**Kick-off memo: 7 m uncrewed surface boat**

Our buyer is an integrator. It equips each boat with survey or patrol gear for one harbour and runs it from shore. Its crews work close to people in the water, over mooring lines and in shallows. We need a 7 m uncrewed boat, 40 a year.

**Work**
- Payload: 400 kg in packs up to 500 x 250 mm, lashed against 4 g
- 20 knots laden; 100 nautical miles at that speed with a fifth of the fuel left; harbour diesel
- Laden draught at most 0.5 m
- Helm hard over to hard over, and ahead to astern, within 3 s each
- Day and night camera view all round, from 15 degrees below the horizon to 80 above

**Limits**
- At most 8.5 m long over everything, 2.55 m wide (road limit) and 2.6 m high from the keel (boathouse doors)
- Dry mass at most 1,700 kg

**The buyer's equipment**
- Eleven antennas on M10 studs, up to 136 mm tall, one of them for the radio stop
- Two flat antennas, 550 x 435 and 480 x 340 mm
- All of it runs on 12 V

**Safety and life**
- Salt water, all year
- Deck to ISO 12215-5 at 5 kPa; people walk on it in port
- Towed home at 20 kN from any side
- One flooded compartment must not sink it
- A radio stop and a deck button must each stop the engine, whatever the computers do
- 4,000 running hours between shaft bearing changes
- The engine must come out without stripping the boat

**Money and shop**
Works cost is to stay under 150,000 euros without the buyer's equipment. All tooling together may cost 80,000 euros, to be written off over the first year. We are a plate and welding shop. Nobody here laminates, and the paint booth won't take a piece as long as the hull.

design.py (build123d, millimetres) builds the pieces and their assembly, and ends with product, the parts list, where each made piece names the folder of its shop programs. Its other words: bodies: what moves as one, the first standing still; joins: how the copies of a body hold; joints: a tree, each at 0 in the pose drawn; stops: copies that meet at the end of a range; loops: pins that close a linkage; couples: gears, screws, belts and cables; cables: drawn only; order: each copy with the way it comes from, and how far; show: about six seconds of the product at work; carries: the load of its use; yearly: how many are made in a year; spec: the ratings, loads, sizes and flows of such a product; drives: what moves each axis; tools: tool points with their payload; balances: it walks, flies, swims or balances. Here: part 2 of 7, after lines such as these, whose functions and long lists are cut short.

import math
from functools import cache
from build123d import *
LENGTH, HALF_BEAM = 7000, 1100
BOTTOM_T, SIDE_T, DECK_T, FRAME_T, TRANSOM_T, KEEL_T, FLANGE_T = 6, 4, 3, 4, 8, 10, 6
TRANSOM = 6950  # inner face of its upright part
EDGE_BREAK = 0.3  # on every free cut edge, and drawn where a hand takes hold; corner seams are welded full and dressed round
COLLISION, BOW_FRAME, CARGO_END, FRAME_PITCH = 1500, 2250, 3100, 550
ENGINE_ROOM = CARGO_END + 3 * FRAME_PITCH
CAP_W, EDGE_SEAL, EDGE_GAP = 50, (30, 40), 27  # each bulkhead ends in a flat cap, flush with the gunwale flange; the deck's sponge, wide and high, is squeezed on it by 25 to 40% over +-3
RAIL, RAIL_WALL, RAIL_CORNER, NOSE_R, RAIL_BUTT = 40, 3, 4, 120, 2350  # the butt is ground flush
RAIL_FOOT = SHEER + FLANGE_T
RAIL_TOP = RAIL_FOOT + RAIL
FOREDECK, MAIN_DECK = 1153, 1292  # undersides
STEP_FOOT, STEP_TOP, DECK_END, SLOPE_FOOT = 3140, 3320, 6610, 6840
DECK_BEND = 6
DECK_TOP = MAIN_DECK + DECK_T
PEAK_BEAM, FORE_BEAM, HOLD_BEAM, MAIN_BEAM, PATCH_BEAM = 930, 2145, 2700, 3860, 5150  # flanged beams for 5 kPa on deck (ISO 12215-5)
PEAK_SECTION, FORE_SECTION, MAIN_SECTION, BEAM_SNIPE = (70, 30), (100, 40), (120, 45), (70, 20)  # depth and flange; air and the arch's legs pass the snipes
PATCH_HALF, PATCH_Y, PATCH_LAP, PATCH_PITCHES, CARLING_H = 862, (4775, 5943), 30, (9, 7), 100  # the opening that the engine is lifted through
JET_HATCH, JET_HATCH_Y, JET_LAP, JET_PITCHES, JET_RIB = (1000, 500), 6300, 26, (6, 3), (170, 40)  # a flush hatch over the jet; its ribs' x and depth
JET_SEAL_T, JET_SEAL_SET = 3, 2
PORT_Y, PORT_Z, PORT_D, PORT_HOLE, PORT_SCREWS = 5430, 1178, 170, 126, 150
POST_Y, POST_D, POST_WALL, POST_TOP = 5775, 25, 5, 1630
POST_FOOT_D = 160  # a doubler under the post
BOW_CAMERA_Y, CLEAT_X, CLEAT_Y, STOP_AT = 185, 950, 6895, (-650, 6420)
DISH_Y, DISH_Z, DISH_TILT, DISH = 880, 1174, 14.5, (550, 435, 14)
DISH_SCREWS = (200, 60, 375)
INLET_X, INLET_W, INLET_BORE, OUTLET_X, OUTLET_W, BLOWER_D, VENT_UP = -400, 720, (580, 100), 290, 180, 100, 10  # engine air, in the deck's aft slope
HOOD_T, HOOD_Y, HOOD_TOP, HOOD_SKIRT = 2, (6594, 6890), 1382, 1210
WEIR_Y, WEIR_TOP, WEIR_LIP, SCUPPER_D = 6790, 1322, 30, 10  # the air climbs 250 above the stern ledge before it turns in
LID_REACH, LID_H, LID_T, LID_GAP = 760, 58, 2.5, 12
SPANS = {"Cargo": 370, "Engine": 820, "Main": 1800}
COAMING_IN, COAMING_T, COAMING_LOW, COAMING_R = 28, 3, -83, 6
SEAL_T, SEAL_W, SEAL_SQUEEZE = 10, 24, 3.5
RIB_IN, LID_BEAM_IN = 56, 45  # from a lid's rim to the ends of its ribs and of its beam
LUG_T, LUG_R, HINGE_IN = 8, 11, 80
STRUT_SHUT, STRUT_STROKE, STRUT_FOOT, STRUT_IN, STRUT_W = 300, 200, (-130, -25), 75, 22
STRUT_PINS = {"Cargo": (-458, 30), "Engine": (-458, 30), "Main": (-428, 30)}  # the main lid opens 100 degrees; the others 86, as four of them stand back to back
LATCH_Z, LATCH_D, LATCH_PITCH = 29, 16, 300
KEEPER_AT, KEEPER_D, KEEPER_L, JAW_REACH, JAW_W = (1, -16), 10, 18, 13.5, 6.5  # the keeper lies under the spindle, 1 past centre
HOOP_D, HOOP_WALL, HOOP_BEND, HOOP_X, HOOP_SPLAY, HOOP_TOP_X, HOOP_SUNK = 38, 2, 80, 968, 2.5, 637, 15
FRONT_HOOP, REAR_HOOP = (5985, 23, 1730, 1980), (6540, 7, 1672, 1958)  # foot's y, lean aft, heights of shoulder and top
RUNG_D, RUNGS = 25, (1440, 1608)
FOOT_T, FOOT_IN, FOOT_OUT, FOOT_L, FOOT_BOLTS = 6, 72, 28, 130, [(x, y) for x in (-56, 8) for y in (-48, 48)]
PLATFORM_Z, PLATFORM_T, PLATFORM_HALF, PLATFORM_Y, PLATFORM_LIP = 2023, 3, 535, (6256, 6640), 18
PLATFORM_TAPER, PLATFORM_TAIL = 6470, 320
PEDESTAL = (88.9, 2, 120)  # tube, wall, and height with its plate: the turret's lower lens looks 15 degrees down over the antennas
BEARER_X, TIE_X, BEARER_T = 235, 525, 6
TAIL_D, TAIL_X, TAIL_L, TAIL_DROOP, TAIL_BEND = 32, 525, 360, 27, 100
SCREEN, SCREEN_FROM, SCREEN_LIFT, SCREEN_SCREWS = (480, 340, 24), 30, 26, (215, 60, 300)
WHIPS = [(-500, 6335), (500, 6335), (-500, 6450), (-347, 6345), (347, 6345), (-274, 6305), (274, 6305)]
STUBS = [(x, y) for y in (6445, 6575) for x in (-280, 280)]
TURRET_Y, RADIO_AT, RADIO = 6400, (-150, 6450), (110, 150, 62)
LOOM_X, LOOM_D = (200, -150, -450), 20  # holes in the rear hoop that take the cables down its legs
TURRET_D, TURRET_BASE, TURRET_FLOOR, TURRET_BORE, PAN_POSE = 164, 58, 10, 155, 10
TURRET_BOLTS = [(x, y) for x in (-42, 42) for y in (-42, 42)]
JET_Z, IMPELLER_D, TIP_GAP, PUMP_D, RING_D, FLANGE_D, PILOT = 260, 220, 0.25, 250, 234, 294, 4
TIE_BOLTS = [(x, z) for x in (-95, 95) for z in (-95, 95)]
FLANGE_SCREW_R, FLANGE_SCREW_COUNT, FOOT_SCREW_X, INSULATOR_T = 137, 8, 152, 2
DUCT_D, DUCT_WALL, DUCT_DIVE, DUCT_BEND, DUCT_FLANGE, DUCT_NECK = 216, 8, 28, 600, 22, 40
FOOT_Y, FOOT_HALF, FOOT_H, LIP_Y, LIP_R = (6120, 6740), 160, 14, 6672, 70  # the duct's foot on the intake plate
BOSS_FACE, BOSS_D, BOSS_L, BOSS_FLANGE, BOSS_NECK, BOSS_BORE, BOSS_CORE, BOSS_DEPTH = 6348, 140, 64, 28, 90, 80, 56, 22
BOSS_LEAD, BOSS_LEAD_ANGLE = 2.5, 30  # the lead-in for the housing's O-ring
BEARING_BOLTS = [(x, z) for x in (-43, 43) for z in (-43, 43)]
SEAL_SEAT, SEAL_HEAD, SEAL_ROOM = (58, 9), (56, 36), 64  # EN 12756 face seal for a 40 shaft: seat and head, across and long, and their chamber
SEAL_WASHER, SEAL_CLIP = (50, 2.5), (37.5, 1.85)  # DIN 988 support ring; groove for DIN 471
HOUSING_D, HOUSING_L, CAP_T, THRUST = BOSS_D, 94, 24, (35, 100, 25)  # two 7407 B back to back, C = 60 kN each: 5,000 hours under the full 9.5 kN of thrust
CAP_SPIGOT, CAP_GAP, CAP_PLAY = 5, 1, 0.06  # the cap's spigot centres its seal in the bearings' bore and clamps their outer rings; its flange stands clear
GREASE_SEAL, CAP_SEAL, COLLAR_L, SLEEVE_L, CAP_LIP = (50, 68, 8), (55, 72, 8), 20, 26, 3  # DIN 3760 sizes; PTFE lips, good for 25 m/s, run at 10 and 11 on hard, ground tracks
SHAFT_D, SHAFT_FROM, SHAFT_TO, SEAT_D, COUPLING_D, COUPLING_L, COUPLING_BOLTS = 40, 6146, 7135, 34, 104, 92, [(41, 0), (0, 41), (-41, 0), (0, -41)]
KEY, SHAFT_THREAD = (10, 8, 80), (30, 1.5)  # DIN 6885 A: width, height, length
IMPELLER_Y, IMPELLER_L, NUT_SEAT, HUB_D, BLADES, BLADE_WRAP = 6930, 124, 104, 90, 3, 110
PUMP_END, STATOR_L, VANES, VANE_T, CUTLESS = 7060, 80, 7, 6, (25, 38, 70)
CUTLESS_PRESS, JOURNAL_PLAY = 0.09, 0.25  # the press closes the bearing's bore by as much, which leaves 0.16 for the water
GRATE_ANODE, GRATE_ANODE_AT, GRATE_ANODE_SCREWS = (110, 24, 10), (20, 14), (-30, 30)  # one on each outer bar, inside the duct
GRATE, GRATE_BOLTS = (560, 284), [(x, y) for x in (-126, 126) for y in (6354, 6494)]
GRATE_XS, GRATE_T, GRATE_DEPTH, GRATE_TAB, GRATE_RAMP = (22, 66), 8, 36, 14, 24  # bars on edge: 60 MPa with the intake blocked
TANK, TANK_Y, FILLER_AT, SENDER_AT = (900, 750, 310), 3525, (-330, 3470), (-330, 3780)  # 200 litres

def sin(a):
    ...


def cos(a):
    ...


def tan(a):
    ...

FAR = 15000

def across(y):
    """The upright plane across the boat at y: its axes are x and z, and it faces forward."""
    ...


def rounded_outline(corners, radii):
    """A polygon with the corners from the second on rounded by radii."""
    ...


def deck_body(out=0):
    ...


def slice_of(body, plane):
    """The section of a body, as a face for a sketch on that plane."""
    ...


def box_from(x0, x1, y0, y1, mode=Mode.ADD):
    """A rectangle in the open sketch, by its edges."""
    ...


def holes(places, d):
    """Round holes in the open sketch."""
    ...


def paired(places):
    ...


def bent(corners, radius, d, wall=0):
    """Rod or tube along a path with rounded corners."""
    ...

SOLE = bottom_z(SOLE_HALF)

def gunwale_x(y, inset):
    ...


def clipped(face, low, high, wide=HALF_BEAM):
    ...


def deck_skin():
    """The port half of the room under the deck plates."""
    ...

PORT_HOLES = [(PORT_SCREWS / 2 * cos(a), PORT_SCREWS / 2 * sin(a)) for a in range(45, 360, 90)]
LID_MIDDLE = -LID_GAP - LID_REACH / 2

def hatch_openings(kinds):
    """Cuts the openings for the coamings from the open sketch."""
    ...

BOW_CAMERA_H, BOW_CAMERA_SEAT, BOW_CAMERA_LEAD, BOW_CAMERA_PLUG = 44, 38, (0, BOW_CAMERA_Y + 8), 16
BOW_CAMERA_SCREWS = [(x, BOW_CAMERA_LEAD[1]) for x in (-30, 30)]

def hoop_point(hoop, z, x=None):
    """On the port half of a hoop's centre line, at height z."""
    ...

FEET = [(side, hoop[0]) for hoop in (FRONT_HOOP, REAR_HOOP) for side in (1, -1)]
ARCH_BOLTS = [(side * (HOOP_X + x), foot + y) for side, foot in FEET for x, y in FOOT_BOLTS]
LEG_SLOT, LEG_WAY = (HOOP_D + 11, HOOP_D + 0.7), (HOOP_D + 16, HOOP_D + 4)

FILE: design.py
SLOPE = Plane((0, (DECK_END + SLOPE_FOOT) / 2, (MAIN_DECK + RAIL_TOP) / 2), x_dir=(-1, 0, 0), z_dir=(0, MAIN_DECK - RAIL_TOP, SLOPE_FOOT - DECK_END))


def screws_round(size, y, pitches):
    """Evenly along the four sides of a rectangle whose middle is at y."""
    xs, ys = ([length * (k / count - 0.5) for k in range(count + 1)] for length, count in zip(size, pitches))
    return [(dx, y + dy) for dx in xs for dy in ys if dx in (xs[0], xs[-1]) or dy in (ys[0], ys[-1])]


def grown(size, by):
    return [length + by for length in size]


PATCH, PATCH_MIDDLE = (2 * PATCH_HALF, PATCH_Y[1] - PATCH_Y[0]), sum(PATCH_Y) / 2
PATCH_BOLTS = screws_round(grown(PATCH, PATCH_LAP), PATCH_MIDDLE, PATCH_PITCHES)
JET_SCREWS = screws_round(grown(JET_HATCH, JET_LAP), JET_HATCH_Y, JET_PITCHES)
PATCH_TOP, JET_HATCH_Z = DECK_TOP + DECK_T, DECK_TOP + JET_SEAL_SET
DAMPER_SCREWS = [(x, y) for x in (-280, 0, 280) for y in (-72, 72)]
DAMPER, BLOWER = (SLOPE.location * Pos(-x, VENT_UP) * Rot(180, 0, 0) for x in (INLET_X, OUTLET_X))  # z points into the boat


def make_main_deck():
    """Step, raised deck and aft slope in one plate."""
    whole = deck_skin().fuse(deck_skin().mirror(Plane.YZ)).clean()
    skin = Shell([face for face in whole.faces() if abs(face.normal_at().X) < 0.01 and face.normal_at().Z > 0.3 and face.center().Y > STEP_FOOT])
    with BuildPart() as plate:
        add(Solid.thicken(skin, DECK_T))
        with BuildSketch(Plane.XY.offset(MAIN_DECK), mode=Mode.PRIVATE) as kept:
            box_from(-HALF_BEAM, HALF_BEAM, 0, LENGTH)
            hatch_openings(["Main"])
            for size, y in ((PATCH, PATCH_MIDDLE), (JET_HATCH, JET_HATCH_Y)):
                with Locations((0, y)):
                    RectangleRounded(*size, 12, mode=Mode.SUBTRACT)
            holes(PATCH_BOLTS + JET_SCREWS, 6.6)
            holes(ARCH_BOLTS, 9)
            holes([STOP_AT], 22.4)
            holes([FILLER_AT], 50.4)
            with Locations(*((side * HOOP_X, y) for side, y in FEET)):
                SlotOverall(*LEG_WAY, rotation=90, mode=Mode.SUBTRACT)
        openings = [Face(wire) for wire in kept.sketch.face().inner_wires()]
        extrude(openings, amount=DECK_T, dir=(0, 0, 1), mode=Mode.SUBTRACT)
        with BuildSketch(SLOPE):
            with Locations((-INLET_X, VENT_UP)):
                RectangleRounded(*INLET_BORE, 6)
                with Locations(*DAMPER_SCREWS):
                    Circle(1.65)
            with Locations((-OUTLET_X, VENT_UP)):
                Circle(BLOWER_D / 2)
                with Locations(*BLOWER_SCREWS):
                    Circle(1.65)
        extrude(amount=DECK_T, mode=Mode.SUBTRACT)
    return plate.part


def make_engine_patch(as_cut=False):
    """Carries both engine hatches and the post. Unbolted, it lets the engine out with the deck in place."""
    with BuildPart() as plate:
        with BuildSketch(Plane.XY.offset(DECK_TOP)):
            with Locations((0, PATCH_MIDDLE)):
                RectangleRounded(*grown(PATCH, 2 * PATCH_LAP), PATCH_LAP / 2)
            hatch_openings(["Engine"])
            holes(PATCH_BOLTS, 6.6)
            holes([(0, POST_Y)], POST_D + 1)
        extrude(amount=DECK_T)
        if not as_cut:
            chamfer(plate.faces().sort_by(Axis.Z)[-1].outer_wire().edges(), EDGE_BREAK)
    return plate.part


def jet_cover(z, t, hole, ring=True):
    """The jet hatch's outline with its screw holes."""
    with BuildPart() as plate:
        with BuildSketch(Plane.XY.offset(z)):
            with Locations((0, JET_HATCH_Y)):
                RectangleRounded(*grown(JET_HATCH, 2 * JET_LAP), JET_LAP / 2)
                if ring:
                    RectangleRounded(*JET_HATCH, 12, mode=Mode.SUBTRACT)
            holes(JET_SCREWS, hole)
        extrude(amount=t)
    return plate.part


def make_jet_hatch():
    """Opens on the steering pump, both rams, the shaft seal, the blower and the aft bilge pump."""
    return jet_cover(JET_HATCH_Z, DECK_T, 6.6, ring=False)


def make_jet_hatch_seal():
    return jet_cover(DECK_TOP, JET_SEAL_T, 6.6)


def make_jet_hatch_frame():
    """Welded under the deck and tapped."""
    return jet_cover(MAIN_DECK - KEEL_T, KEEL_T, 6)


def make_jet_hatch_rib():
    reach, depth = JET_HATCH[1] / 2 - 6, JET_RIB[1]
    with BuildPart() as rib:
        with BuildSketch(Plane.YZ):
            Polygon((reach, 0), (-reach, 0), (-reach, -10), (90 - reach, -depth), (reach - 90, -depth), (reach, -10), align=None)
        extrude(amount=DECK_T / 2, both=True)
    return rib.part


CLEAT_BOLTS = [(side * CLEAT_X + dx, CLEAT_Y) for side in (1, -1) for dx in (-30, 30)]


def make_stern_ledge():
    with BuildPart() as plate:
        with BuildSketch(Plane.XY.offset(RAIL_TOP)):
            box_from(RAIL - HALF_BEAM, HALF_BEAM - RAIL, SLOPE_FOOT - 20, LENGTH - RAIL)
            holes(CLEAT_BOLTS, 9)
        extrude(amount=-BOTTOM_T)
    return plate.part


def flanged_beam(y, web, flange, flare=0):
    """A web across the boat, from the port half of its outline, with its foot folded aft; flare lengthens the flange's free edge."""
    t, box = DECK_T, web.bounding_box()
    half, foot = web.vertices().group_by(Axis.Y)[0].sort_by(Axis.X)[-1].X, box.min.Y
    with BuildPart() as beam:
        with BuildSketch(across(y)):
            add(web)
            mirror(about=Plane.YZ)
        extrude(amount=-t)
        with BuildSketch(Plane.YZ):
            with Locations((y + 2 * t, foot)):
                Circle(2 * t)
                Circle(t, mode=Mode.SUBTRACT)
            box_from(y, y + 2 * t, foot - 2 * t, foot, Mode.INTERSECT)
        extrude(amount=half, both=True)
        with BuildSketch(Plane.XY.offset(foot - 2 * t)):
            Polygon((half, y + 2 * t), (half + flare, y + flange), (-half - flare, y + flange), (-half, y + 2 * t), align=None)
        extrude(amount=t)
    return beam.part


def deck_web(y, top, low, snipe=None):
    """The port half of a web that hangs from the deck and meets its side and, if it is that deep, its rail."""
    foot = low + 2 * DECK_T
    with BuildSketch() as web:
        add(clipped(slice_of(deck_body(), across(y)), max(foot, RAIL_TOP), top))
        if foot < RAIL_TOP:
            box_from(0, gunwale_x(y, RAIL), foot, RAIL_TOP)
        if snipe:
            corner = web.vertices().group_by(Axis.Y)[-1].sort_by(Axis.X)[-1].X
            Polygon((corner - snipe[0] - snipe[1], top), (corner - snipe[0], top - snipe[1]), (HALF_BEAM, top - snipe[1]), (HALF_BEAM, top), align=None, mode=Mode.SUBTRACT)
    return web.sketch


def deck_beam(y, top, section, snipe=None):
    return flanged_beam(y, deck_web(y, top, top - section[0], snipe), section[1])


def bulkhead_head(y, top):
    """The part of a bulkhead above the sheer belongs to the deck and is welded to it all round."""
    flange = FORE_SECTION[1]
    front = y + FRAME_T / 2 - flange / 2 - DECK_T
    return flanged_beam(front, deck_web(front, top, RAIL_FOOT + EDGE_GAP), flange, gunwale_x(front + flange, RAIL) - gunwale_x(front, RAIL))


def make_collision_head():
    return bulkhead_head(COLLISION, FOREDECK)


def make_cargo_head():
    return bulkhead_head(CARGO_END, FOREDECK)


def make_engine_head():
    return bulkhead_head(ENGINE_ROOM, MAIN_DECK)


def make_peak_beam():
    return deck_beam(PEAK_BEAM, FOREDECK, PEAK_SECTION)


def make_fore_beam():
    return deck_beam(FORE_BEAM, FOREDECK, FORE_SECTION)


def make_hold_beam():
    return deck_beam(HOLD_BEAM, FOREDECK, FORE_SECTION)


MAIN_BEAMS = (MAIN_BEAM, PATCH_Y[1] + PATCH_LAP)
CARLING_Y = (ENGINE_ROOM + FRAME_T / 2 - FORE_SECTION[1] / 2, MAIN_BEAMS[1])


def make_main_beam():
    return deck_beam(MAIN_BEAM, MAIN_DECK, MAIN_SECTION, BEAM_SNIPE)


def make_patch_beam():
    """Carries the engine hatches' forward coamings."""
    depth, flange = FORE_SECTION
    with BuildSketch() as web:
        box_from(0, PATCH_HALF - 6, DECK_TOP - depth + 2 * DECK_T, DECK_TOP)
    return flanged_beam(0, web.sketch, flange)


def make_carling():
    """A girder along each side of the engine's opening, from beam to beam."""
    with BuildPart() as girder:
        with BuildSketch(Plane.YZ):
            box_from(*CARLING_Y, MAIN_DECK - CARLING_H, MAIN_DECK)
        extrude(amount=DECK_T / 2, both=True)
    return girder.part


def channel(span, leg, t, radius, length):
    """A folded channel along y: its back lies on z = 0, its legs hang down, span wide outside."""
    with BuildPart() as part:
        with BuildSketch(Plane.XZ):
            with Locations((0, -leg)):
                RectangleRounded(span, 2 * leg, radius + t)
                RectangleRounded(span - 2 * t, 2 * (leg - t), radius, mode=Mode.SUBTRACT)
            box_from(-span, span, -leg, 0, Mode.INTERSECT)
        extrude(amount=length / 2, both=True)
    return part.part


def tray(width, length, height, t):
    """A plate on z = 0 with four flanges folded down."""
    # the welds that close its corners are not drawn
    with BuildPart() as part:
        add(channel(width, height, t, t, length - 4 * t))
        add(channel(length, height, t, t, width - 4 * t), rotation=(0, 0, 90))
    return part.part


def slope_z(y):
    """Height of the aft slope's outer face."""
    face = SLOPE.offset(DECK_T)
    return face.origin.Z - (y - face.origin.Y) * face.z_dir.Y / face.z_dir.Z


def folded_strip(inner, outer, width):
    """Sheet along x between two lines (y, z) of the same corners; inner lies inside the bends."""
    bends = len(inner) - 2
    with BuildPart() as strip:
        with BuildSketch(Plane.YZ):
            add(rounded_outline([*inner, *outer[::-1]], (*[HOOD_T] * bends, 0, 0, *[2 * HOOD_T] * bends)))
        extrude(amount=width / 2, both=True)
    return strip.part


def hood(width):
    """Front wall, roof and skirt over an air opening. Its mouth looks down; water that enters runs back onto the stern ledge."""
    (front, back), t = HOOD_Y, HOOD_T
    line = lambda inset: [(front + inset, DECK_TOP), (front + inset, HOOD_TOP - inset), (back - inset, HOOD_TOP - inset), (back - inset, HOOD_SKIRT)]
    return folded_strip(line(t), line(0), width)


def weir(width):
    """Stands on the slope between mouth and opening; its lip throws spray back."""
    foot, t = slope_z(WEIR_Y), HOOD_T
    line = lambda inset: [(WEIR_Y + inset, foot), (WEIR_Y + inset, WEIR_TOP - inset), (WEIR_Y + WEIR_LIP, WEIR_TOP - inset)]
    with BuildPart() as plate:
        add(folded_strip(line(t), line(0), width))
        with Locations(Location((0, WEIR_Y, foot), (90, 0, 0))):
            Hole(SCUPPER_D / 2, t)
    return plate.part


def make_vent_hood():
    """Its narrowest section is 415 cm2: engine and blower draw 0.24 m3/s through it at under 6 m/s."""
    return hood(INLET_W)


def make_outlet_hood():
    return hood(OUTLET_W)


def make_inlet_weir():
    return weir(INLET_W)


def make_outlet_weir():
    return weir(OUTLET_W)


def make_hood_cheek():
    front, back = HOOD_Y
    knuckle = DECK_END + (slope_z(DECK_END) - DECK_TOP) * SLOPE.z_dir.Z / SLOPE.z_dir.Y
    end = WEIR_Y + 12
    with BuildPart() as cheek:
        with BuildSketch(Plane.YZ):
            add(rounded_outline([(back, HOOD_SKIRT), (back, HOOD_TOP), (front, HOOD_TOP), (front, DECK_TOP), (knuckle, DECK_TOP), (end, slope_z(end))], (2 * HOOD_T, 2 * HOOD_T, 0, DECK_BEND + DECK_T)))
        extrude(amount=HOOD_T / 2, both=True)
    return cheek.part


DISH_PLACE = Location((0, DISH_Y, DISH_Z), (DISH_TILT, 0, 0))


def make_dish_cheek():
    """One of two wedges under the foredeck's antenna."""
    x, first, last = DISH_SCREWS
    front, back = ((DISH_PLACE * Pos(0, y, 0)).position for y in (first - 25, last + 25))
    with BuildPart() as cheek:
        with BuildSketch(Plane.YZ.offset(x)):
            Polygon((front.Y, FOREDECK + DECK_T), (back.Y, FOREDECK + DECK_T), (back.Y, back.Z), (front.Y, front.Z), align=None)
        extrude(amount=6, both=True)
        with Locations(*(DISH_PLACE * Pos(x, y, 0) for y in (first, last))):
            tapped(6, 14)
    return cheek.part


PITCH = {3: 0.5, 4: 0.7, 5: 0.8, 6: 1, 8: 1.25, 10: 1.5, 12: 1.75, 16: 2, 20: 2.5}


def tapped(d, depth):
    """Blind tapped holes down from the open places: the thread at its major diameter, then the drill's run-on and point."""
    core, deep = (d - PITCH[d]) / 2, depth + 3 * PITCH[d]
    add(revolved([(0, 0), (d / 2, 0), (d / 2, -depth), (core, -depth), (core, -deep), (0, -deep - core / tan(59))]), mode=Mode.SUBTRACT)


def drilled(d, depth):
    """Blind holes down from the open places, with the drill's point."""
    add(revolved([(0, 0), (d / 2, 0), (d / 2, -depth), (0, -depth - d / 2 / tan(59))]), mode=Mode.SUBTRACT)


def revolved(profile):
    """A body of revolution about z from its (r, z) outline."""
    with BuildPart() as part:
        with BuildSketch(Plane.XZ):
            add(rounded_outline(profile, ()))
        revolve(axis=Axis.Z)
    return part.part


def flat_antenna(size, screws):
    """A bought flat antenna: its underside on z = 0, from y = 0 back."""
    (width, length, height), (x, first, last) = size, screws
    with BuildPart() as antenna:
        with BuildSketch():
            with Locations((0, length / 2)):
                RectangleRounded(width, length, 10)
        extrude(amount=height)
        chamfer(antenna.edges().group_by(Axis.Z)[-1], 2)
        with Locations(*((x, y, height) for x, y in paired([(x, first), (x, last)]))):
            CounterBoreHole(3.3, 6, height - 8)
    return antenna.part


def make_foredeck_antenna():
    return flat_antenna(DISH, DISH_SCREWS)


def make_stern_antenna():
    return flat_antenna(SCREEN, SCREEN_SCREWS)


def make_bow_camera():
    with BuildPart() as camera:
        with BuildSketch(Plane.XZ) as front:
            Polygon((-54, 0), (54, 0), (48, BOW_CAMERA_H), (-48, BOW_CAMERA_H), align=None)
            fillet(front.vertices().group_by(Axis.Y)[-1], 8)
        extrude(amount=28, both=True)
        with Locations(*(Location((x, -28, 22), (90, 0, 0)) for x in (-22, 22))):
            CounterBoreHole(8, 13, 2, 6)
        with Locations(*((x, y - BOW_CAMERA_Y, BOW_CAMERA_H) for x, y in BOW_CAMERA_SCREWS)):
            CounterBoreHole(2.75, 4.75, BOW_CAMERA_H - BOW_CAMERA_SEAT)
    return camera.part


def make_camera_pad():
    """Welded under the foredeck, so that the bow camera is unscrewed from outside."""
    with BuildPart() as pad:
        with BuildSketch(Plane.XY.offset(FOREDECK)):
            with Locations(BOW_CAMERA_LEAD):
                RectangleRounded(84, 30, 8)
            holes(BOW_CAMERA_SCREWS, 5)
            holes([BOW_CAMERA_LEAD], BOW_CAMERA_PLUG)
        extrude(amount=-KEEL_T)
    return pad.part


def make_inspection_port():
    r = PORT_D / 2
    with BuildPart() as port:
        add(revolved([(0, -12), (PORT_HOLE / 2 - 0.5, -12), (PORT_HOLE / 2 - 0.5, 0), (r, 0), (r, 3), (r - 3, 5), (66, 5), (66, 2), (64, 2), (64, 6), (42, 6), (38, -8), (0, -8)]))
        with Locations((0, 0, -1)):
            Box(14, 84, 14)
        with Locations(*((x, y, 5) for x, y in PORT_HOLES)):
            Hole(2.25)
    return port.part


def make_cleat():
    with BuildPart() as cleat:
        with Locations((-30, 0, 0), (30, 0, 0)):
            add(revolved([(4, 0), (16, 0), (11, 8), (9, 52), (0, 52), (0, 22), (4, 22)]))
        with Locations(Location((0, 0, 56), (0, 90, 0))):
            add(revolved([(0, -80), (6, -79), (11, -40), (11, 40), (6, 79), (0, 80)]))
    return cleat.part


POST_L = POST_TOP - DECK_TOP + 10


def make_deck_post():
    with BuildPart() as post:
        Cylinder(POST_D / 2, POST_L, align=(Align.CENTER, Align.CENTER, Align.MAX))
        Hole(POST_D / 2 - POST_WALL)
    return post.part


def make_post_foot():
    with BuildPart() as foot:
        with BuildSketch():
            Circle(POST_FOOT_D / 2)
            holes([(0, 0)], POST_D)
        extrude(amount=BOTTOM_T)
    return foot.part


def make_deck_camera():
    with BuildPart() as camera:
        add(revolved([(POST_D / 2 + 0.1, -18), (19, -18), (19, 0), (0, 4), (0, 0), (POST_D / 2 + 0.1, 0)]))
        with BuildSketch(Plane.XZ):
            with Locations((0, 22)):
                RectangleRounded(54, 44, 10)
        extrude(amount=30, both=True)
        with Locations(Location((0, -30, 24), (90, 0, 0))):
            Hole(12, 3)
        with Locations(Location((0, 19, -9), (-90, 0, 0))):
            Hole(2.5, 8)
    return camera.part


def make_snap_hook():
    """The hook of the mooring strop, which hangs from the stem head."""
    with BuildPart() as hook:
        with BuildLine(Plane.XZ) as path:
            FilletPolyline((-18, -5), (18, -5), (30, -115), (-30, -115), radius=16, close=True)
        with BuildSketch(Plane(path.wire() @ 0, z_dir=path.wire() % 0)):
            Circle(5.5)
        sweep(path=path.wire())
        add(revolved([(0, -6), (9, -6), (13.5, 10), (13.5, 60), (12, 70), (11, 70), (11, 14), (0, 14)]))
        with Locations(Location((-38, 0, -18), (0, 84, 0))):
            Cylinder(4, 44)
    return hook.part


# ---- Hatches
COAMING_TOP = LID_H - LID_T - SEAL_T + SEAL_SQUEEZE
COAMING_Y = -LID_GAP - COAMING_IN  # outer face of its hinge side


def latch_places(kind):
    """z points out of the lid's side, x along the handle."""
    if kind == "Main":
        return [Plane((side * SPANS[kind] / 2, LID_MIDDLE + k * LATCH_PITCH, LATCH_Z), x_dir=(0, side, 0), z_dir=(side, 0, 0)).location for side in (1, -1) for k in (-1, 0, 1)]
    along = (-LATCH_PITCH, 0, LATCH_PITCH) if kind == "Engine" else (-100, 100)
    return [Plane((x, -LID_GAP - LID_REACH, LATCH_Z), x_dir=(1, 0, 0), z_dir=(0, -1, 0)).location for x in along]


def latch_hands(kind):
    """1 for a right-hand hook, whose jaw points along the latch's -x; on the main lid all jaws point aft."""
    return [-1 if kind == "Main" and place.position.X > 0 else 1 for place in latch_places(kind)]


def hinge_xs(kind):
    x = SPANS[kind] / 2 - HINGE_IN
    return (-x, 0, x) if kind == "Main" else (-x, x)


def strut_xs(kind):
    x = SPANS[kind] / 2 - STRUT_IN
    return (-x / 2, x / 2) if kind == "Main" else (x,)


PULL_AT = Plane((-370, -LID_GAP - LID_REACH, 34), x_dir=(1, 0, 0), z_dir=(0, -1, 0)).location
PULL_SCREWS, LATCH_SCREWS = (-28, 28), [(-14, -15), (14, -15)]


def lid(kind, as_cut=False):
    with BuildPart() as part:
        with Locations((0, LID_MIDDLE, LID_H)):
            add(tray(SPANS[kind], LID_REACH, LID_H, LID_T))
        if not as_cut:  # the rim that a hand lifts it by
            chamfer(part.edges().group_by(Axis.Z)[0].filter_by(lambda edge: edge.length > 2 * LID_T), EDGE_BREAK)
        with BuildSketch(*(Plane(place) for place in latch_places(kind))):
            with Locations((0, -LATCH_Z)):
                SlotCenterToCenter(2 * LATCH_Z, LATCH_D + 0.4, rotation=90)
            with Locations(*LATCH_SCREWS):
                Circle(1.15)
        extrude(amount=-LID_T, mode=Mode.SUBTRACT)
        if kind == "Main":
            with Locations(*(PULL_AT * Pos(x, 0) for x in PULL_SCREWS)):
                Hole(1.65, LID_T)
    return part.part


def make_cargo_lid(as_cut=False):
    return lid("Cargo", as_cut)


def make_engine_lid(as_cut=False):
    return lid("Engine", as_cut)


def make_main_lid(as_cut=False):
    return lid("Main", as_cut)


def coaming(kind):
    """Half of the upstand round an opening, split at the middle of its short sides."""
    long, short = sorted((SPANS[kind] - 2 * COAMING_IN, LID_REACH - 2 * COAMING_IN), reverse=True)
    return channel(long, short / 2, COAMING_T, COAMING_R, COAMING_TOP - COAMING_LOW)


def coaming_places(kind):
    short = min(SPANS[kind], LID_REACH) - 2 * COAMING_IN
    return [Pos(0, LID_MIDDLE, (COAMING_TOP + COAMING_LOW) / 2) * Rot(0, 0, turn + 90 * (SPANS[kind] < LID_REACH)) * Pos(0, -short / 2) * Rot(90, 0, 0) for turn in (0, 180)]


def make_cargo_coaming():
    return coaming("Cargo")


def make_engine_coaming():
    return coaming("Engine")


def make_main_coaming():
    return coaming("Main")


def lid_seal(kind):
    width, length = SPANS[kind] - 2 * COAMING_IN - COAMING_T, LID_REACH - 2 * COAMING_IN - COAMING_T
    with BuildPart() as seal:
        with BuildSketch(Plane.XY.offset(LID_H - LID_T)):
            with Locations((0, LID_MIDDLE)):
                RectangleRounded(width + SEAL_W, length + SEAL_W, 16)
                RectangleRounded(width - SEAL_W, length - SEAL_W, 3, mode=Mode.SUBTRACT)
        extrude(amount=-SEAL_T)
    return seal.part


def make_cargo_seal():
    return lid_seal("Cargo")


def make_engine_seal():
    return lid_seal("Engine")


def make_main_seal():
    return lid_seal("Main")


def lug(corners, eye, t=LUG_T, r=LUG_R, d=8.3):
    """A plate in y and z from a straight root to a round eye, from x = 0 on."""
    with BuildPart() as part:
        with BuildSketch(Plane.YZ):
            add(eye_outline(corners, eye, r))
            holes([eye], d)
        extrude(amount=t)
    return part.part


def eye_outline(root, eye, r):
    """From two root corners along the tangents round an eye."""
    centre = Vector(*eye)
    touch = []
    for corner, other in (root, root[::-1]):
        ray = Vector(*corner) - centre
        side = -math.copysign(1, ray.cross(Vector(*other) - centre).Z)
        touch.append(centre + ray.normalized().rotate(Axis.Z, side * math.degrees(math.acos(r / ray.length))) * r)
    with BuildSketch() as outline:
        add(rounded_outline([root[0], tuple(touch[0])[:2], eye, tuple(touch[1])[:2], root[1]], ()))
        with Locations(eye):
            Circle(r)
    return outline.sketch


def make_coaming_lug():
    with BuildPart() as part:
        with BuildSketch(Plane.YZ):
            Polygon((COAMING_Y, -29), (-8, -29), (LUG_R, -12), (LUG_R, 0), (-LUG_R, 0), (-LUG_R, -5), (COAMING_Y, -5), align=None)
            Circle(LUG_R)
            holes([(0, 0)], 8.3)
        extrude(amount=LUG_T)
    return part.part


def make_lid_lug():
    with BuildPart() as part:
        with BuildSketch(Plane.YZ):
            Polygon((-LID_GAP, 0), (LUG_R, 0), (LUG_R, 6), (-6, 42), (-LID_GAP, 42), align=None)
            Circle(LUG_R)
            holes([(0, 0)], 8.3)
        extrude(amount=LUG_T)
    return part.part


def make_strut_lug():
    root = COAMING_Y - COAMING_T
    return lug([(root, STRUT_FOOT[1] - 30), (root, STRUT_FOOT[1] + 25)], STRUT_FOOT, BOTTOM_T, 14)


def make_lid_rib():
    top, ends = LID_H - LID_T, LID_REACH / 2 - RIB_IN
    with BuildPart() as rib:
        with BuildSketch(Plane.YZ):
            half = [(ends, top), (ends, top - 8), (ends - 150, 15)]
            Polygon(*((LID_MIDDLE - y, z) for y, z in half), *((LID_MIDDLE + y, z) for y, z in half[::-1]), align=None)
            holes(sorted(set(STRUT_PINS.values())), 8.3)
        extrude(amount=FRAME_T)
    return rib.part


def make_lid_beam():
    """Across the front ends of the main lid's ribs: it holds that edge down on its seal between the side latches."""
    top, (depth, flange) = LID_H - LID_T, MAIN_SECTION
    with BuildSketch() as web:
        box_from(0, SPANS["Main"] / 2 - LID_BEAM_IN, top - depth + 2 * DECK_T, top)
    return flanged_beam(LID_MIDDLE - LID_REACH / 2 + RIB_IN - DECK_T, web.sketch, flange)


def lid_open(kind):
    """The lid's angle at which its strut is right out."""
    foot, pin = Vector(*STRUT_FOOT), Vector(*STRUT_PINS[kind])
    spread = math.acos((foot.length**2 + pin.length**2 - (STRUT_SHUT + STRUT_STROKE) ** 2) / (2 * foot.length * pin.length))
    return round(math.degrees(spread) - foot.get_angle(pin), 2)


def strut_out(kind):
    """How far the rod stands out under a shut lid."""
    return math.dist(STRUT_FOOT, STRUT_PINS[kind]) - STRUT_SHUT


def strut_place(kind):
    return Plane((0, *STRUT_FOOT), x_dir=(1, 0, 0), z_dir=Vector(0, *STRUT_PINS[kind]) - Vector(0, *STRUT_FOOT)).location


def strut_eye(z):
    with Locations(Location((0, 0, z), (0, 90, 0))):
        Cylinder(9, STRUT_W - 0.4)
        Hole(4.05)


def make_strut_tube():
    mouth = 40 + STRUT_STROKE
    with BuildPart() as tube:
        add(revolved([(0, 6), (9, 6), (9, mouth + 10), (4.05, mouth + 10), (4.05, mouth), (7.5, mouth), (7.5, 29.8), (0, 29.8)]))
        strut_eye(0)
    return tube.part


def make_strut_rod():
    with BuildPart() as rod:
        add(revolved([(0, 30), (7.45, 30), (7.45, 40), (4, 40), (4, STRUT_SHUT - 6), (0, STRUT_SHUT - 6)]))
        strut_eye(STRUT_SHUT)
    return rod.part


def make_latch_body():
    with BuildPart() as body:
        with BuildSketch():
            with Locations((0, -7)):
                RectangleRounded(36, 42, 6)
            holes(LATCH_SCREWS, 3.2)
        extrude(amount=2)
        add(revolved([(4.05, 0), (LATCH_D / 2, 0), (LATCH_D / 2, -LID_T), (12, -LID_T), (12, -6), (7, -6), (7, -13), (4.05, -13)]))
        Hole(4.05)
    return body.part


def make_latch_cam():
    """Its hook draws the keeper in along a ramp. The seal's lift then passes beyond the spindle's centre and holds the throat against the keeper."""
    (x, y), r = KEEPER_AT, KEEPER_D / 2
    jaw, back = y - r, x + r + JAW_W
    hook = [(0, 0), (4, 5), (back, -7), (back, jaw - JAW_W), (-JAW_REACH, jaw - JAW_W), (-JAW_REACH, jaw - 2), (x - r, jaw), (x, jaw), (x, y + r)]
    with BuildPart() as cam:
        with Locations((0, 0, -5)):
            Cylinder(4, 22)
        with BuildSketch(Plane.XY.offset(2.1)):
            with Locations((20, 0)):
                SlotOverall(54, 13)
        extrude(amount=7)
        with BuildSketch(Plane.XY.offset(-13.1)):
            add(rounded_outline(hook, (0, 6, 8, 2, 2)))
            Circle(7)
            holes([KEEPER_AT], KEEPER_D)
        extrude(amount=-4)
    return cam.part


def make_left_latch_cam():
    return mirror(make_latch_cam(), Plane.YZ)


def make_keeper():
    """A stud welded to the coaming; the latch's hook swings in under it."""
    with BuildPart() as keeper:
        with BuildSketch(Plane.XY.offset(-COAMING_IN)):
            Circle(KEEPER_D / 2)
        extrude(amount=KEEPER_L)
    return keeper.part


def make_lid_pull():
    with BuildPart() as pull:
        with BuildSketch():
            RectangleRounded(84, 34, 6)
        extrude(amount=18)
        with Locations((0, -8, 8)):
            Box(40, 30, 12, mode=Mode.SUBTRACT)
        with Locations(*((x, 0, 18) for x in PULL_SCREWS)):
            CounterBoreHole(2.25, 5, 12)
    return pull.part


# ---- Arch
def hoop_path(hoop):
    port = [hoop_point(hoop, DECK_TOP - HOOP_SUNK), hoop_point(hoop, hoop[2]), hoop_point(hoop, hoop[3], HOOP_TOP_X)]
    return port + [Vector(-p.X, p.Y, p.Z) for p in port[::-1]]


def make_front_hoop():
    return bent(hoop_path(FRONT_HOOP), HOOP_BEND, HOOP_D, HOOP_WALL)


LOOM_HOLES = [Location(hoop_point(REAR_HOOP, REAR_HOOP[3], x), (90, 0, 0)) for x in LOOM_X]


def make_hoop_grommet():
    """Closes the hole round its cable."""
    r, crown = LOOM_D / 2, HOOP_D / 2
    return revolved([(r - 2, crown - 7), (r + 0.7, crown - 7), (r + 0.7, crown), (r + 3, crown), (r + 3, crown + 2), (6, crown + 6), (3.5, crown + 6)])


def make_rear_hoop():
    with BuildPart() as hoop:
        add(bent(hoop_path(REAR_HOOP), HOOP_BEND, HOOP_D, HOOP_WALL))
        with Locations(*LOOM_HOLES):
            Cylinder(LOOM_D / 2, HOOP_D, align=(Align.CENTER, Align.CENTER, Align.MIN), mode=Mode.SUBTRACT)
    return hoop.part


def rung_ends(z):
    """For each hoop: where the rung's line meets it, and the way of its leg."""
    return [(hoop_point(hoop, z), (hoop_point(hoop, z + 1) - hoop_point(hoop, z)).normalized()) for hoop in (FRONT_HOOP, REAR_HOOP)]


def rung(z):
    (front, _), (rear, _) = ends = rung_ends(z)
    with BuildPart() as part:
        with BuildSketch(Plane(front, z_dir=(0, 1, 0))):
            Circle(RUNG_D / 2)
            Circle(RUNG_D / 2 - HOOP_WALL, mode=Mode.SUBTRACT)
        extrude(amount=rear.Y - front.Y)
        with Locations(*(Plane(at, z_dir=way).location for at, way in ends)):
            Cylinder(HOOP_D / 2, 100, mode=Mode.SUBTRACT)
    return part.part


def rung_places(z):
    """To port as drawn; to starboard the same rung, rolled by twice the legs' splay."""
    x = hoop_point(FRONT_HOOP, z).X
    return [Location(), Pos(-x, 0, z) * Rot(0, 2 * HOOP_SPLAY, 0) * Pos(-x, 0, -z)]


def make_lower_rung():
    return rung(RUNGS[0])


def make_upper_rung():
    return rung(RUNGS[1])


def make_arch_foot():
    with BuildPart() as foot:
        with BuildSketch():
            with Locations(((FOOT_OUT - FOOT_IN) / 2, 0)):
                RectangleRounded(FOOT_IN + FOOT_OUT, FOOT_L, 8)
            SlotOverall(*LEG_SLOT, rotation=90, mode=Mode.SUBTRACT)
            holes(FOOT_BOLTS, 9)
        extrude(amount=FOOT_T)
    return foot.part


TOP_TUBES = [tuple(hoop_point(hoop, hoop[3]))[1:] for hoop in (FRONT_HOOP, REAR_HOOP)]
PLATFORM_UNDER = PLATFORM_Z - PLATFORM_T
COAX_WAY = (6445, 1996)

def arch_plate(top):
    """Ties the hoops and carries the platform; top: the corners of its aft end."""
    (front_y, front_z), (rear_y, rear_z) = TOP_TUBES
    with BuildPart() as plate:
        with BuildSketch(Plane.YZ):
            Polygon((front_y - 9, PLATFORM_UNDER), (front_y - 9, front_z), (front_y + 30, front_z), (rear_y - 30, rear_z), (rear_y + 10, rear_z), *top, align=None)
            holes(TOP_TUBES, HOOP_D)
            with Locations(COAX_WAY):
                SlotOverall(80, 22, mode=Mode.SUBTRACT)
        extrude(amount=BEARER_T / 2, both=True)
    return plate.part


def make_bearer():
    return arch_plate([(TOP_TUBES[1][0] + 10, PLATFORM_UNDER)])


def make_arch_tie():
    return arch_plate([(TOP_TUBES[1][0] + 10, TOP_TUBES[1][1] + 26), (PLATFORM_TAPER, PLATFORM_UNDER)])


RADIO_SCREWS = [(RADIO_AT[0] + x, RADIO_AT[1] + y) for x in (-40, 40) for y in (-60, 60)]


def make_platform():
    front, back = PLATFORM_Y
    with BuildPart() as plate:
        with BuildSketch(Plane.YZ):
            for inset, mode in ((0, Mode.ADD), (PLATFORM_T, Mode.SUBTRACT)):
                add(rounded_outline([(front + inset, 0), (front + inset, PLATFORM_Z - inset), (FAR, PLATFORM_Z - inset), (FAR, 0)], (2 * PLATFORM_T - inset,)), mode=mode)
            box_from(front, back, PLATFORM_Z - PLATFORM_LIP, PLATFORM_Z, Mode.INTERSECT)
        extrude(amount=PLATFORM_HALF, both=True)
        with BuildSketch(Plane.XY.offset(PLATFORM_Z)):
            Polygon((PLATFORM_HALF, PLATFORM_TAPER), (PLATFORM_HALF, back), (PLATFORM_TAIL, back), align=None)
            mirror(about=Plane.YZ)
        extrude(amount=-PLATFORM_T, mode=Mode.SUBTRACT)
        for places, d in ((WHIPS + STUBS, 10.5), ([(0, TURRET_Y)], LOOM_D), (RADIO_SCREWS, 4.5)):
            with Locations(*((x, y, PLATFORM_Z) for x, y in places)):
                Hole(d / 2, PLATFORM_T)
    return plate.part


def make_pedestal_tube():
    """Lifts the turret; its bolts are reached from outside the tube."""
    d, wall, height = PEDESTAL
    return tube(d - 2 * wall, d, 0, height - PLATFORM_T)


def make_pedestal_plate():
    with BuildPart() as plate:
        with BuildSketch():
            Circle(TURRET_D / 2)
            holes([(0, 0)], POST_PILOT)
            holes(TURRET_BOLTS, 6.6)
        extrude(amount=PLATFORM_T)
    return plate.part


TAIL_PLACE = Location((0, *TOP_TUBES[1]), (-TAIL_DROOP, 0, 0))
TAIL_PATH = [(TAIL_X, 0, 0), (TAIL_X, TAIL_L, 0), (-TAIL_X, TAIL_L, 0), (-TAIL_X, 0, 0)]


def make_tail_frame():
    with BuildPart() as frame:
        add(bent(TAIL_PATH, TAIL_BEND, TAIL_D, HOOP_WALL))
        Cylinder(HOOP_D / 2, 3 * TAIL_X, rotation=(0, 90, 0), mode=Mode.SUBTRACT)
    return frame.part


def make_panel_bearer():
    with BuildPart() as bearer:
        with BuildSketch(Plane.YZ):
            Polygon((0, 4), (TAIL_L + 8, 4), (TAIL_L + 8, SCREEN_LIFT), (0, SCREEN_LIFT), align=None)
            holes([(0, 0)], HOOP_D)
            holes([(TAIL_L, 0)], TAIL_D)
        extrude(amount=6, both=True)
        with Locations(*((0, SCREEN_FROM + y, SCREEN_LIFT) for y in SCREEN_SCREWS[1:])):
            tapped(6, 14)
    return bearer.part


def make_whip():
    return revolved([(0, -14), (5, -14), (5, 0), (8, 0), (8, 14), (5, 20), (3.5, 113), (0, 115)])


def make_stub():
    return revolved([(0, -14), (5, -14), (5, 0), (9, 0), (9, 12), (5.5, 16), (5.5, 100), (18, 106), (18, 126), (12, 134), (0, 136)])


# ---- Waterjet. Its round pieces lie along their own z, which points aft in the boat
def on_jet(y, x=0, z=0):
    return Location((x, y, JET_Z + z), (-90, 0, 0))


def ring(bore, outside, low, high, edge=0.5):
    """The outline of a ring with its four edges broken."""
    a, b = bore / 2, outside / 2
    return [(a + edge, low), (b - edge, low), (b, low + edge), (b, high - edge), (b - edge, high), (a + edge, high), (a, high - edge), (a, low + edge)]


CENTRE_DEPTH = 4


def centre_hole(z, inward):
    return [(CENTRE_DEPTH * tan(30), z), (0, z + inward * CENTRE_DEPTH)]


def through(places, d):
    with Locations(*places):
        Cylinder(d / 2, FAR, mode=Mode.SUBTRACT)


DUCT_KNEE = Vector(0, TRANSOM - DUCT_NECK - DUCT_BEND * tan(DUCT_DIVE / 2), JET_Z)
MOUTH_Y = DUCT_KNEE.Y - (JET_Z - SOLE) / tan(DUCT_DIVE)


DUCT_END, TUNNEL_END = TRANSOM - DUCT_FLANGE, BOSS_FACE + BOSS_L
# Duct, flange and boss are welded and machined on the bench, then bedded and screwed into the hull as one unit; the transom's screws are tightened once the sealant has cured
FOOT_STRAIGHT, FOOT_SINK = (GRATE[0] - GRATE[1]) / 2, 13.5
FOOT_SCREWS = paired([(FOOT_SCREW_X, MOUTH_Y + FOOT_STRAIGHT * k / 3) for k in (-3, -1, 1, 3)] + [((FOOT_SCREW_X + 4) * sin(a), MOUTH_Y + side * (FOOT_STRAIGHT + (FOOT_SCREW_X + 4) * cos(a))) for side in (-1, 1) for a in (18, 54)])
FLANGE_SCREWS = [(FLANGE_SCREW_R * cos(a), FLANGE_SCREW_R * sin(a)) for a in (360 * (k + 0.5) / FLANGE_SCREW_COUNT for k in range(FLANGE_SCREW_COUNT))]


def duct_tube(d, past=0):
    return bent([Vector(0, DUCT_END + past, JET_Z), DUCT_KNEE, DUCT_KNEE - Vector(0, cos(DUCT_DIVE), sin(DUCT_DIVE)) * 750], DUCT_BEND, d)


def duct_room(past=1):
    """The water's way, the shaft's tunnel, and a blunt lip on each."""
    with BuildPart() as room:
        add(duct_tube(DUCT_D, past))
        with Locations((0, LIP_Y - LIP_R, SOLE - 10)):
            Cylinder(LIP_R, 120)
        with Locations((0, TUNNEL_END + 76, JET_Z - 30)):
            Cylinder(24, 60)
        with Locations(on_jet(TUNNEL_END - past)):
            Cylinder(BOSS_CORE / 2, 270 + past, align=(Align.CENTER, Align.CENTER, Align.MIN))
    return room.part


def duct_body(stock=0):
    """The casting's outside, with stock and draft on its sole."""
    with BuildPart() as body:
        add(duct_tube(DUCT_D + 2 * DUCT_WALL))
        split(bisect_by=Plane.XY.offset(SOLE + 1))
        with BuildSketch(across(FOOT_Y[0] - 10)):
            ridge = FOOT_HALF * tan(1.2)
            Polygon((-FOOT_HALF - 1, SOLE + FOOT_H), (-FOOT_HALF - 1, SOLE - stock), (0, SOLE - stock - ridge * bool(stock)), (FOOT_HALF + 1, SOLE - stock), (FOOT_HALF + 1, SOLE + FOOT_H), (0, SOLE + FOOT_H + ridge), align=None)
        foot = extrude(amount=FOOT_Y[0] - FOOT_Y[1] - 20, mode=Mode.PRIVATE)
        with BuildSketch():
            with Locations((0, sum(FOOT_Y) / 2)):
                SlotOverall(FOOT_Y[1] - FOOT_Y[0], 2 * FOOT_HALF, rotation=90)
        add(foot & extrude(amount=JET_Z, mode=Mode.PRIVATE))
        with Locations(on_jet(TUNNEL_END)):
            Cylinder(BOSS_CORE / 2 + DUCT_WALL + 2, 256, align=(Align.CENTER, Align.CENTER, Align.MIN))
    return body.part


def make_intake_duct():
    with BuildPart() as duct:
        add(duct_body())
        add(duct_room(), mode=Mode.SUBTRACT)
        with Locations(*((x, y, SOLE) for x, y in GRATE_BOLTS)):
            Cylinder(4, 2 * FOOT_H + 4, mode=Mode.SUBTRACT)
        with Locations(*((x, y, SOLE) for x, y in FOOT_SCREWS)):
            Cylinder(3, 2 * FOOT_H + 8, mode=Mode.SUBTRACT)
    return duct.part


LINE_STOCK = 1.5  # flange and boss are welded on with this stock; then the flange's pilot is bored, and the intake stands on that pilot while the boss is faced and bored
PILOT_D = PUMP_D + 0.1  # the pump's housing carries wear ring and tail bearing alike, so this play takes nothing from the tip gap
PUMP_FLANGE = [(DUCT_D / 2 + 0.5, -DUCT_FLANGE), (FLANGE_D / 2 - 1, -DUCT_FLANGE), (FLANGE_D / 2, 1 - DUCT_FLANGE), (FLANGE_D / 2, -1), (FLANGE_D / 2 - 1, 0), (PILOT_D / 2 + 0.5, 0), (PILOT_D / 2, -0.5), (PILOT_D / 2, -PILOT), (DUCT_D / 2, -PILOT),
               (DUCT_D / 2, 0.5 - DUCT_FLANGE)]
BEARING_BOSS = [(BOSS_BORE / 2 + BOSS_LEAD * tan(BOSS_LEAD_ANGLE), 0), (BOSS_D / 2 - 1, 0), (BOSS_D / 2, 1), (BOSS_D / 2, BOSS_FLANGE - 2), (BOSS_D / 2 - 2, BOSS_FLANGE), (BOSS_NECK / 2 + 12, BOSS_FLANGE), (BOSS_NECK / 2, BOSS_FLANGE + 16), (BOSS_NECK / 2, BOSS_L - 2),
                (BOSS_NECK / 2 - 2, BOSS_L), (SEAL_ROOM / 2, BOSS_L), (SEAL_ROOM / 2, BOSS_DEPTH), (BOSS_BORE / 2, BOSS_DEPTH), (BOSS_BORE / 2, BOSS_LEAD)]


def make_pump_flange():
    with BuildPart() as flange:
        add(revolved(PUMP_FLANGE))
        through(TIE_BOLTS, 10)
        through(FLANGE_SCREWS, 8)
    return flange.part


def make_bearing_boss():
    with BuildPart() as boss:
        add(revolved(BEARING_BOSS))
        with Locations(*(Location((x, y, 0), (180, 0, 0)) for x, y in BEARING_BOLTS)):
            tapped(8, 18)
    return boss.part


def intake_mouth():
    with BuildSketch() as mouth:
        with Locations((0, MOUTH_Y)):
            Ellipse(DUCT_D / 2, DUCT_D / 2 / sin(DUCT_DIVE))
    return mouth.sketch


def bar_reach(x):
    """Half the mouth's length along the outer face of the grate's bar at x."""
    return math.sqrt((DUCT_D / 2) ** 2 - (x + GRATE_T / 2) ** 2) / sin(DUCT_DIVE)


def make_intake_grate():
    """The frame lies flush in the intake plate, on the duct's sole."""
    with BuildPart() as grate:
        with BuildSketch(Plane.XY.offset(SOLE)):
            with Locations((0, MOUTH_Y)):
                SlotOverall(*GRATE, rotation=90)
                for x in GRATE_XS:
                    with Locations((x, 0), (-x, 0)):
                        Rectangle(GRATE_T + 0.3, 2 * (bar_reach(x) + GRATE_TAB) + 0.3, mode=Mode.SUBTRACT)
            add(intake_mouth(), mode=Mode.SUBTRACT)
            holes(GRATE_BOLTS, 9)
        extrude(amount=-BOTTOM_T)
    return grate.part


def grate_bar(x):
    """It stands up into the duct; its ends are welded into the frame and bear on the sole."""
    reach, rise = bar_reach(x) - 2, GRATE_DEPTH - BOTTOM_T
    end = bar_reach(x) + GRATE_TAB
    with BuildPart() as bar:
        with BuildSketch(Plane.YZ):
            Polygon((-end, -BOTTOM_T), (end, -BOTTOM_T), (end, 0), (reach, 0), (reach - rise, rise), (rise / tan(GRATE_RAMP) - reach, rise), (-reach, 0), (-end, 0), align=None)
        extrude(amount=GRATE_T / 2, both=True)
    return bar.part


def make_inner_grate_bar():
    return grate_bar(GRATE_XS[0])


def make_outer_grate_bar():
    with BuildPart() as bar:
        add(grate_bar(GRATE_XS[1]))
        with Locations(*(along_x(GRATE_T / 2, GRATE_ANODE_AT[0] + y, GRATE_ANODE_AT[1]) for y in GRATE_ANODE_SCREWS)):
            Hole(2.5, GRATE_T)
    return bar.part


def make_grate_anode():
    length, width, height = GRATE_ANODE
    with BuildPart() as anode:
        with BuildSketch():
            SlotOverall(length, width)
        extrude(amount=height, taper=20)
        with Locations(*((x, 0, height) for x in GRATE_ANODE_SCREWS)):
            CounterBoreHole(2.75, 4.75, height - 4)
    return anode.part


DRAIN_Z, GREASE_SEAL_Z, BEARING_FLOOR = -19, -24, CAP_SPIGOT - CAP_GAP + 2 * THRUST[2] - HOUSING_L
HOUSING_RING, HOUSING_GROOVE = (75, 3), (BOSS_BORE - 4.8, 8, 4)  # the O-ring; its groove's diameter, place and width
GREASE_Z = GREASE_SEAL_Z - GREASE_SEAL[2]
NIPPLE = Location((0, -HOUSING_D / 2, (GREASE_Z + BEARING_FLOOR) / 2), (90, 0, 0))
BEARING_HOUSING = [(THRUST[1] / 2 + 1, -HOUSING_L), (HOUSING_D / 2 - 1, -HOUSING_L), (HOUSING_D / 2, 1 - HOUSING_L), (HOUSING_D / 2, -0.5), (HOUSING_D / 2 - 0.5, 0), (BOSS_BORE / 2 - 0.02, 0), (BOSS_BORE / 2 - 0.02, 19), (BOSS_BORE / 2 - 1, 20),
                   (SEAL_ROOM / 2 + 1, 20), (SEAL_ROOM / 2, 19), (SEAL_ROOM / 2, 0), (SEAL_SEAT[0] / 2 + 0.6, 0), (SEAL_SEAT[0] / 2, -1.5), (SEAL_SEAT[0] / 2, -SEAL_SEAT[1]), (22, -SEAL_SEAT[1]),
                   (22, DRAIN_Z + 5), (29, DRAIN_Z + 5), (29, GREASE_SEAL_Z), (GREASE_SEAL[1] / 2, GREASE_SEAL_Z), (GREASE_SEAL[1] / 2, GREASE_Z + 1), (GREASE_SEAL[1] / 2 + 0.5, GREASE_Z), (43, GREASE_Z), (43, BEARING_FLOOR),
                   (THRUST[1] / 2 - 0.005, BEARING_FLOOR), (THRUST[1] / 2 - 0.005, 1 - HOUSING_L)]


def make_bearing_housing():
    with BuildPart() as housing:
        add(revolved(BEARING_HOUSING))
        add(tube(HOUSING_GROOVE[0], HOUSING_D, HOUSING_GROOVE[1], sum(HOUSING_GROOVE[1:])), mode=Mode.SUBTRACT)
        through(BEARING_BOLTS, 9)
        with Locations(Location((0, HOUSING_D / 2, DRAIN_Z), (-90, 0, 0))):
            Hole(2.5, 44)  # tell-tale drain between the face seal and the grease seal
        with Locations(NIPPLE):
            Hole(2.5, 30)
            Hole(3, 8)
    return housing.part


BEARING_CAP = [(CAP_SEAL[0] / 2 + 3.5, -CAP_T), *ring(CAP_SEAL[1], HOUSING_D, -CAP_T, -CAP_SPIGOT)[1:5], ((THRUST[1] - CAP_PLAY) / 2, -CAP_SPIGOT), *ring(CAP_SEAL[1], THRUST[1] - CAP_PLAY, -CAP_SPIGOT, 0)[3:7],
               (CAP_SEAL[1] / 2, CAP_LIP - CAP_T), (CAP_SEAL[0] / 2 + 3, CAP_LIP - CAP_T), (CAP_SEAL[0] / 2 + 3, 0.5 - CAP_T)]  # its lip keeps the seal in
RELIEF = Location((0, HOUSING_D / 2, CAP_LIP + CAP_SEAL[2] + 3 - CAP_T), (-90, 0, 0))  # fresh grease drives the old through both bearings and out here
SEAL_SLEEVE = ring(GREASE_SEAL[0] - 0.06, CAP_SEAL[0], 0, SLEEVE_L, 0.8)
THRUST_COLLAR = ring(THRUST[0] + 0.04, GREASE_SEAL[0], 0, COLLAR_L, 0.3)


def make_bearing_cap():
    with BuildPart() as cap:
        add(revolved(BEARING_CAP))
        through(BEARING_BOLTS, 9)
        with Locations(RELIEF):
            Hole(2.5, (HOUSING_D - CAP_SEAL[1]) / 2 + 1)
            Hole(3, 8)
    return cap.part


def make_seal_sleeve():
    """Pressed on the coupling hub; the cap's seal runs on it."""
    return revolved(SEAL_SLEEVE)


def make_thrust_collar():
    """Passes the thrust from the shaft's shoulder to the bearings; a grease seal runs on it."""
    return revolved(THRUST_COLLAR)


def make_grease_nipple():
    with BuildPart() as nipple:
        add(hexagon(7, 3, 2))
        add(revolved([(1, -5.5), (3, -5.5), (3, 3), (2.4, 4), (2.4, 6.5), (3.25, 8), (2, 10.5), (1, 10.5)]))
    return nipple.part


BEARING_Y = BOSS_FACE + BEARING_FLOOR - 2 * THRUST[2]
COUPLING_Y = BEARING_Y - COUPLING_L
NUT_Y = IMPELLER_Y + NUT_SEAT
THRUST_Y, SEAL_CLIP_Y = BOSS_FACE + BEARING_FLOOR + COLLAR_L, BOSS_FACE + SEAL_HEAD[1] + SEAL_WASHER[1]  # the shaft's shoulder; the clip that sets the face seal's length
JOURNAL = CUTLESS[0] - JOURNAL_PLAY
KEYS_Y, KEYWAY_TOP = (COUPLING_Y + 48, IMPELLER_Y + 50), SEAT_D / 2 + 3.3
SHAFT_THREADS = [(*SHAFT_THREAD, SHAFT_FROM, COUPLING_Y + 1), (*SHAFT_THREAD, NUT_Y + 16, NUT_Y - 1)]
JET_SHAFT = [*centre_hole(SHAFT_FROM, 1)[::-1], (13.5, SHAFT_FROM), (15, SHAFT_FROM + 1.5), (15, COUPLING_Y + 4), (SEAT_D / 2 - 0.5, COUPLING_Y + 4), (SEAT_D / 2 - 0.01, COUPLING_Y + 4.5), (SEAT_D / 2 - 0.01, BEARING_Y + 1), (THRUST[0] / 2 - 0.3, BEARING_Y + 1),
             (THRUST[0] / 2 + 0.005, BEARING_Y + 1.5), (THRUST[0] / 2 + 0.005, THRUST_Y), (SHAFT_D / 2 - 0.5, THRUST_Y), (SHAFT_D / 2, THRUST_Y + 2), (SHAFT_D / 2, IMPELLER_Y), (SEAT_D / 2 - 0.01, IMPELLER_Y),
             (SEAT_D / 2 - 0.01, NUT_Y - 5), (15, NUT_Y - 4), (15, NUT_Y + 14.5), (13.5, NUT_Y + 16), (JOURNAL / 2, NUT_Y + 16), (JOURNAL / 2, SHAFT_TO - 1.5), (11, SHAFT_TO), *centre_hole(SHAFT_TO, -1)]


KEY_DEPTH = 5
KEY_PLACES = [Plane((SEAT_D / 2 - KEY_DEPTH, 0, y), x_dir=(0, 0, 1), z_dir=(1, 0, 0)) for y in KEYS_Y]  # on the keyways' floors


def make_shaft_key():
    with BuildPart() as part:
        with BuildSketch():
            SlotOverall(KEY[2] - 0.2, KEY[0] - 0.02)
        extrude(amount=KEY[1])
    return part.part


def make_jet_shaft():
    with BuildPart() as shaft:
        add(revolved(JET_SHAFT))
        add(tube(SEAL_CLIP[0], 2 * SHAFT_D, SEAL_CLIP_Y, SEAL_CLIP_Y + SEAL_CLIP[1]), mode=Mode.SUBTRACT)
        with BuildSketch(*KEY_PLACES):
            SlotOverall(KEY[2], KEY[0])
        extrude(amount=KEY[1], mode=Mode.SUBTRACT)
    return shaft.part
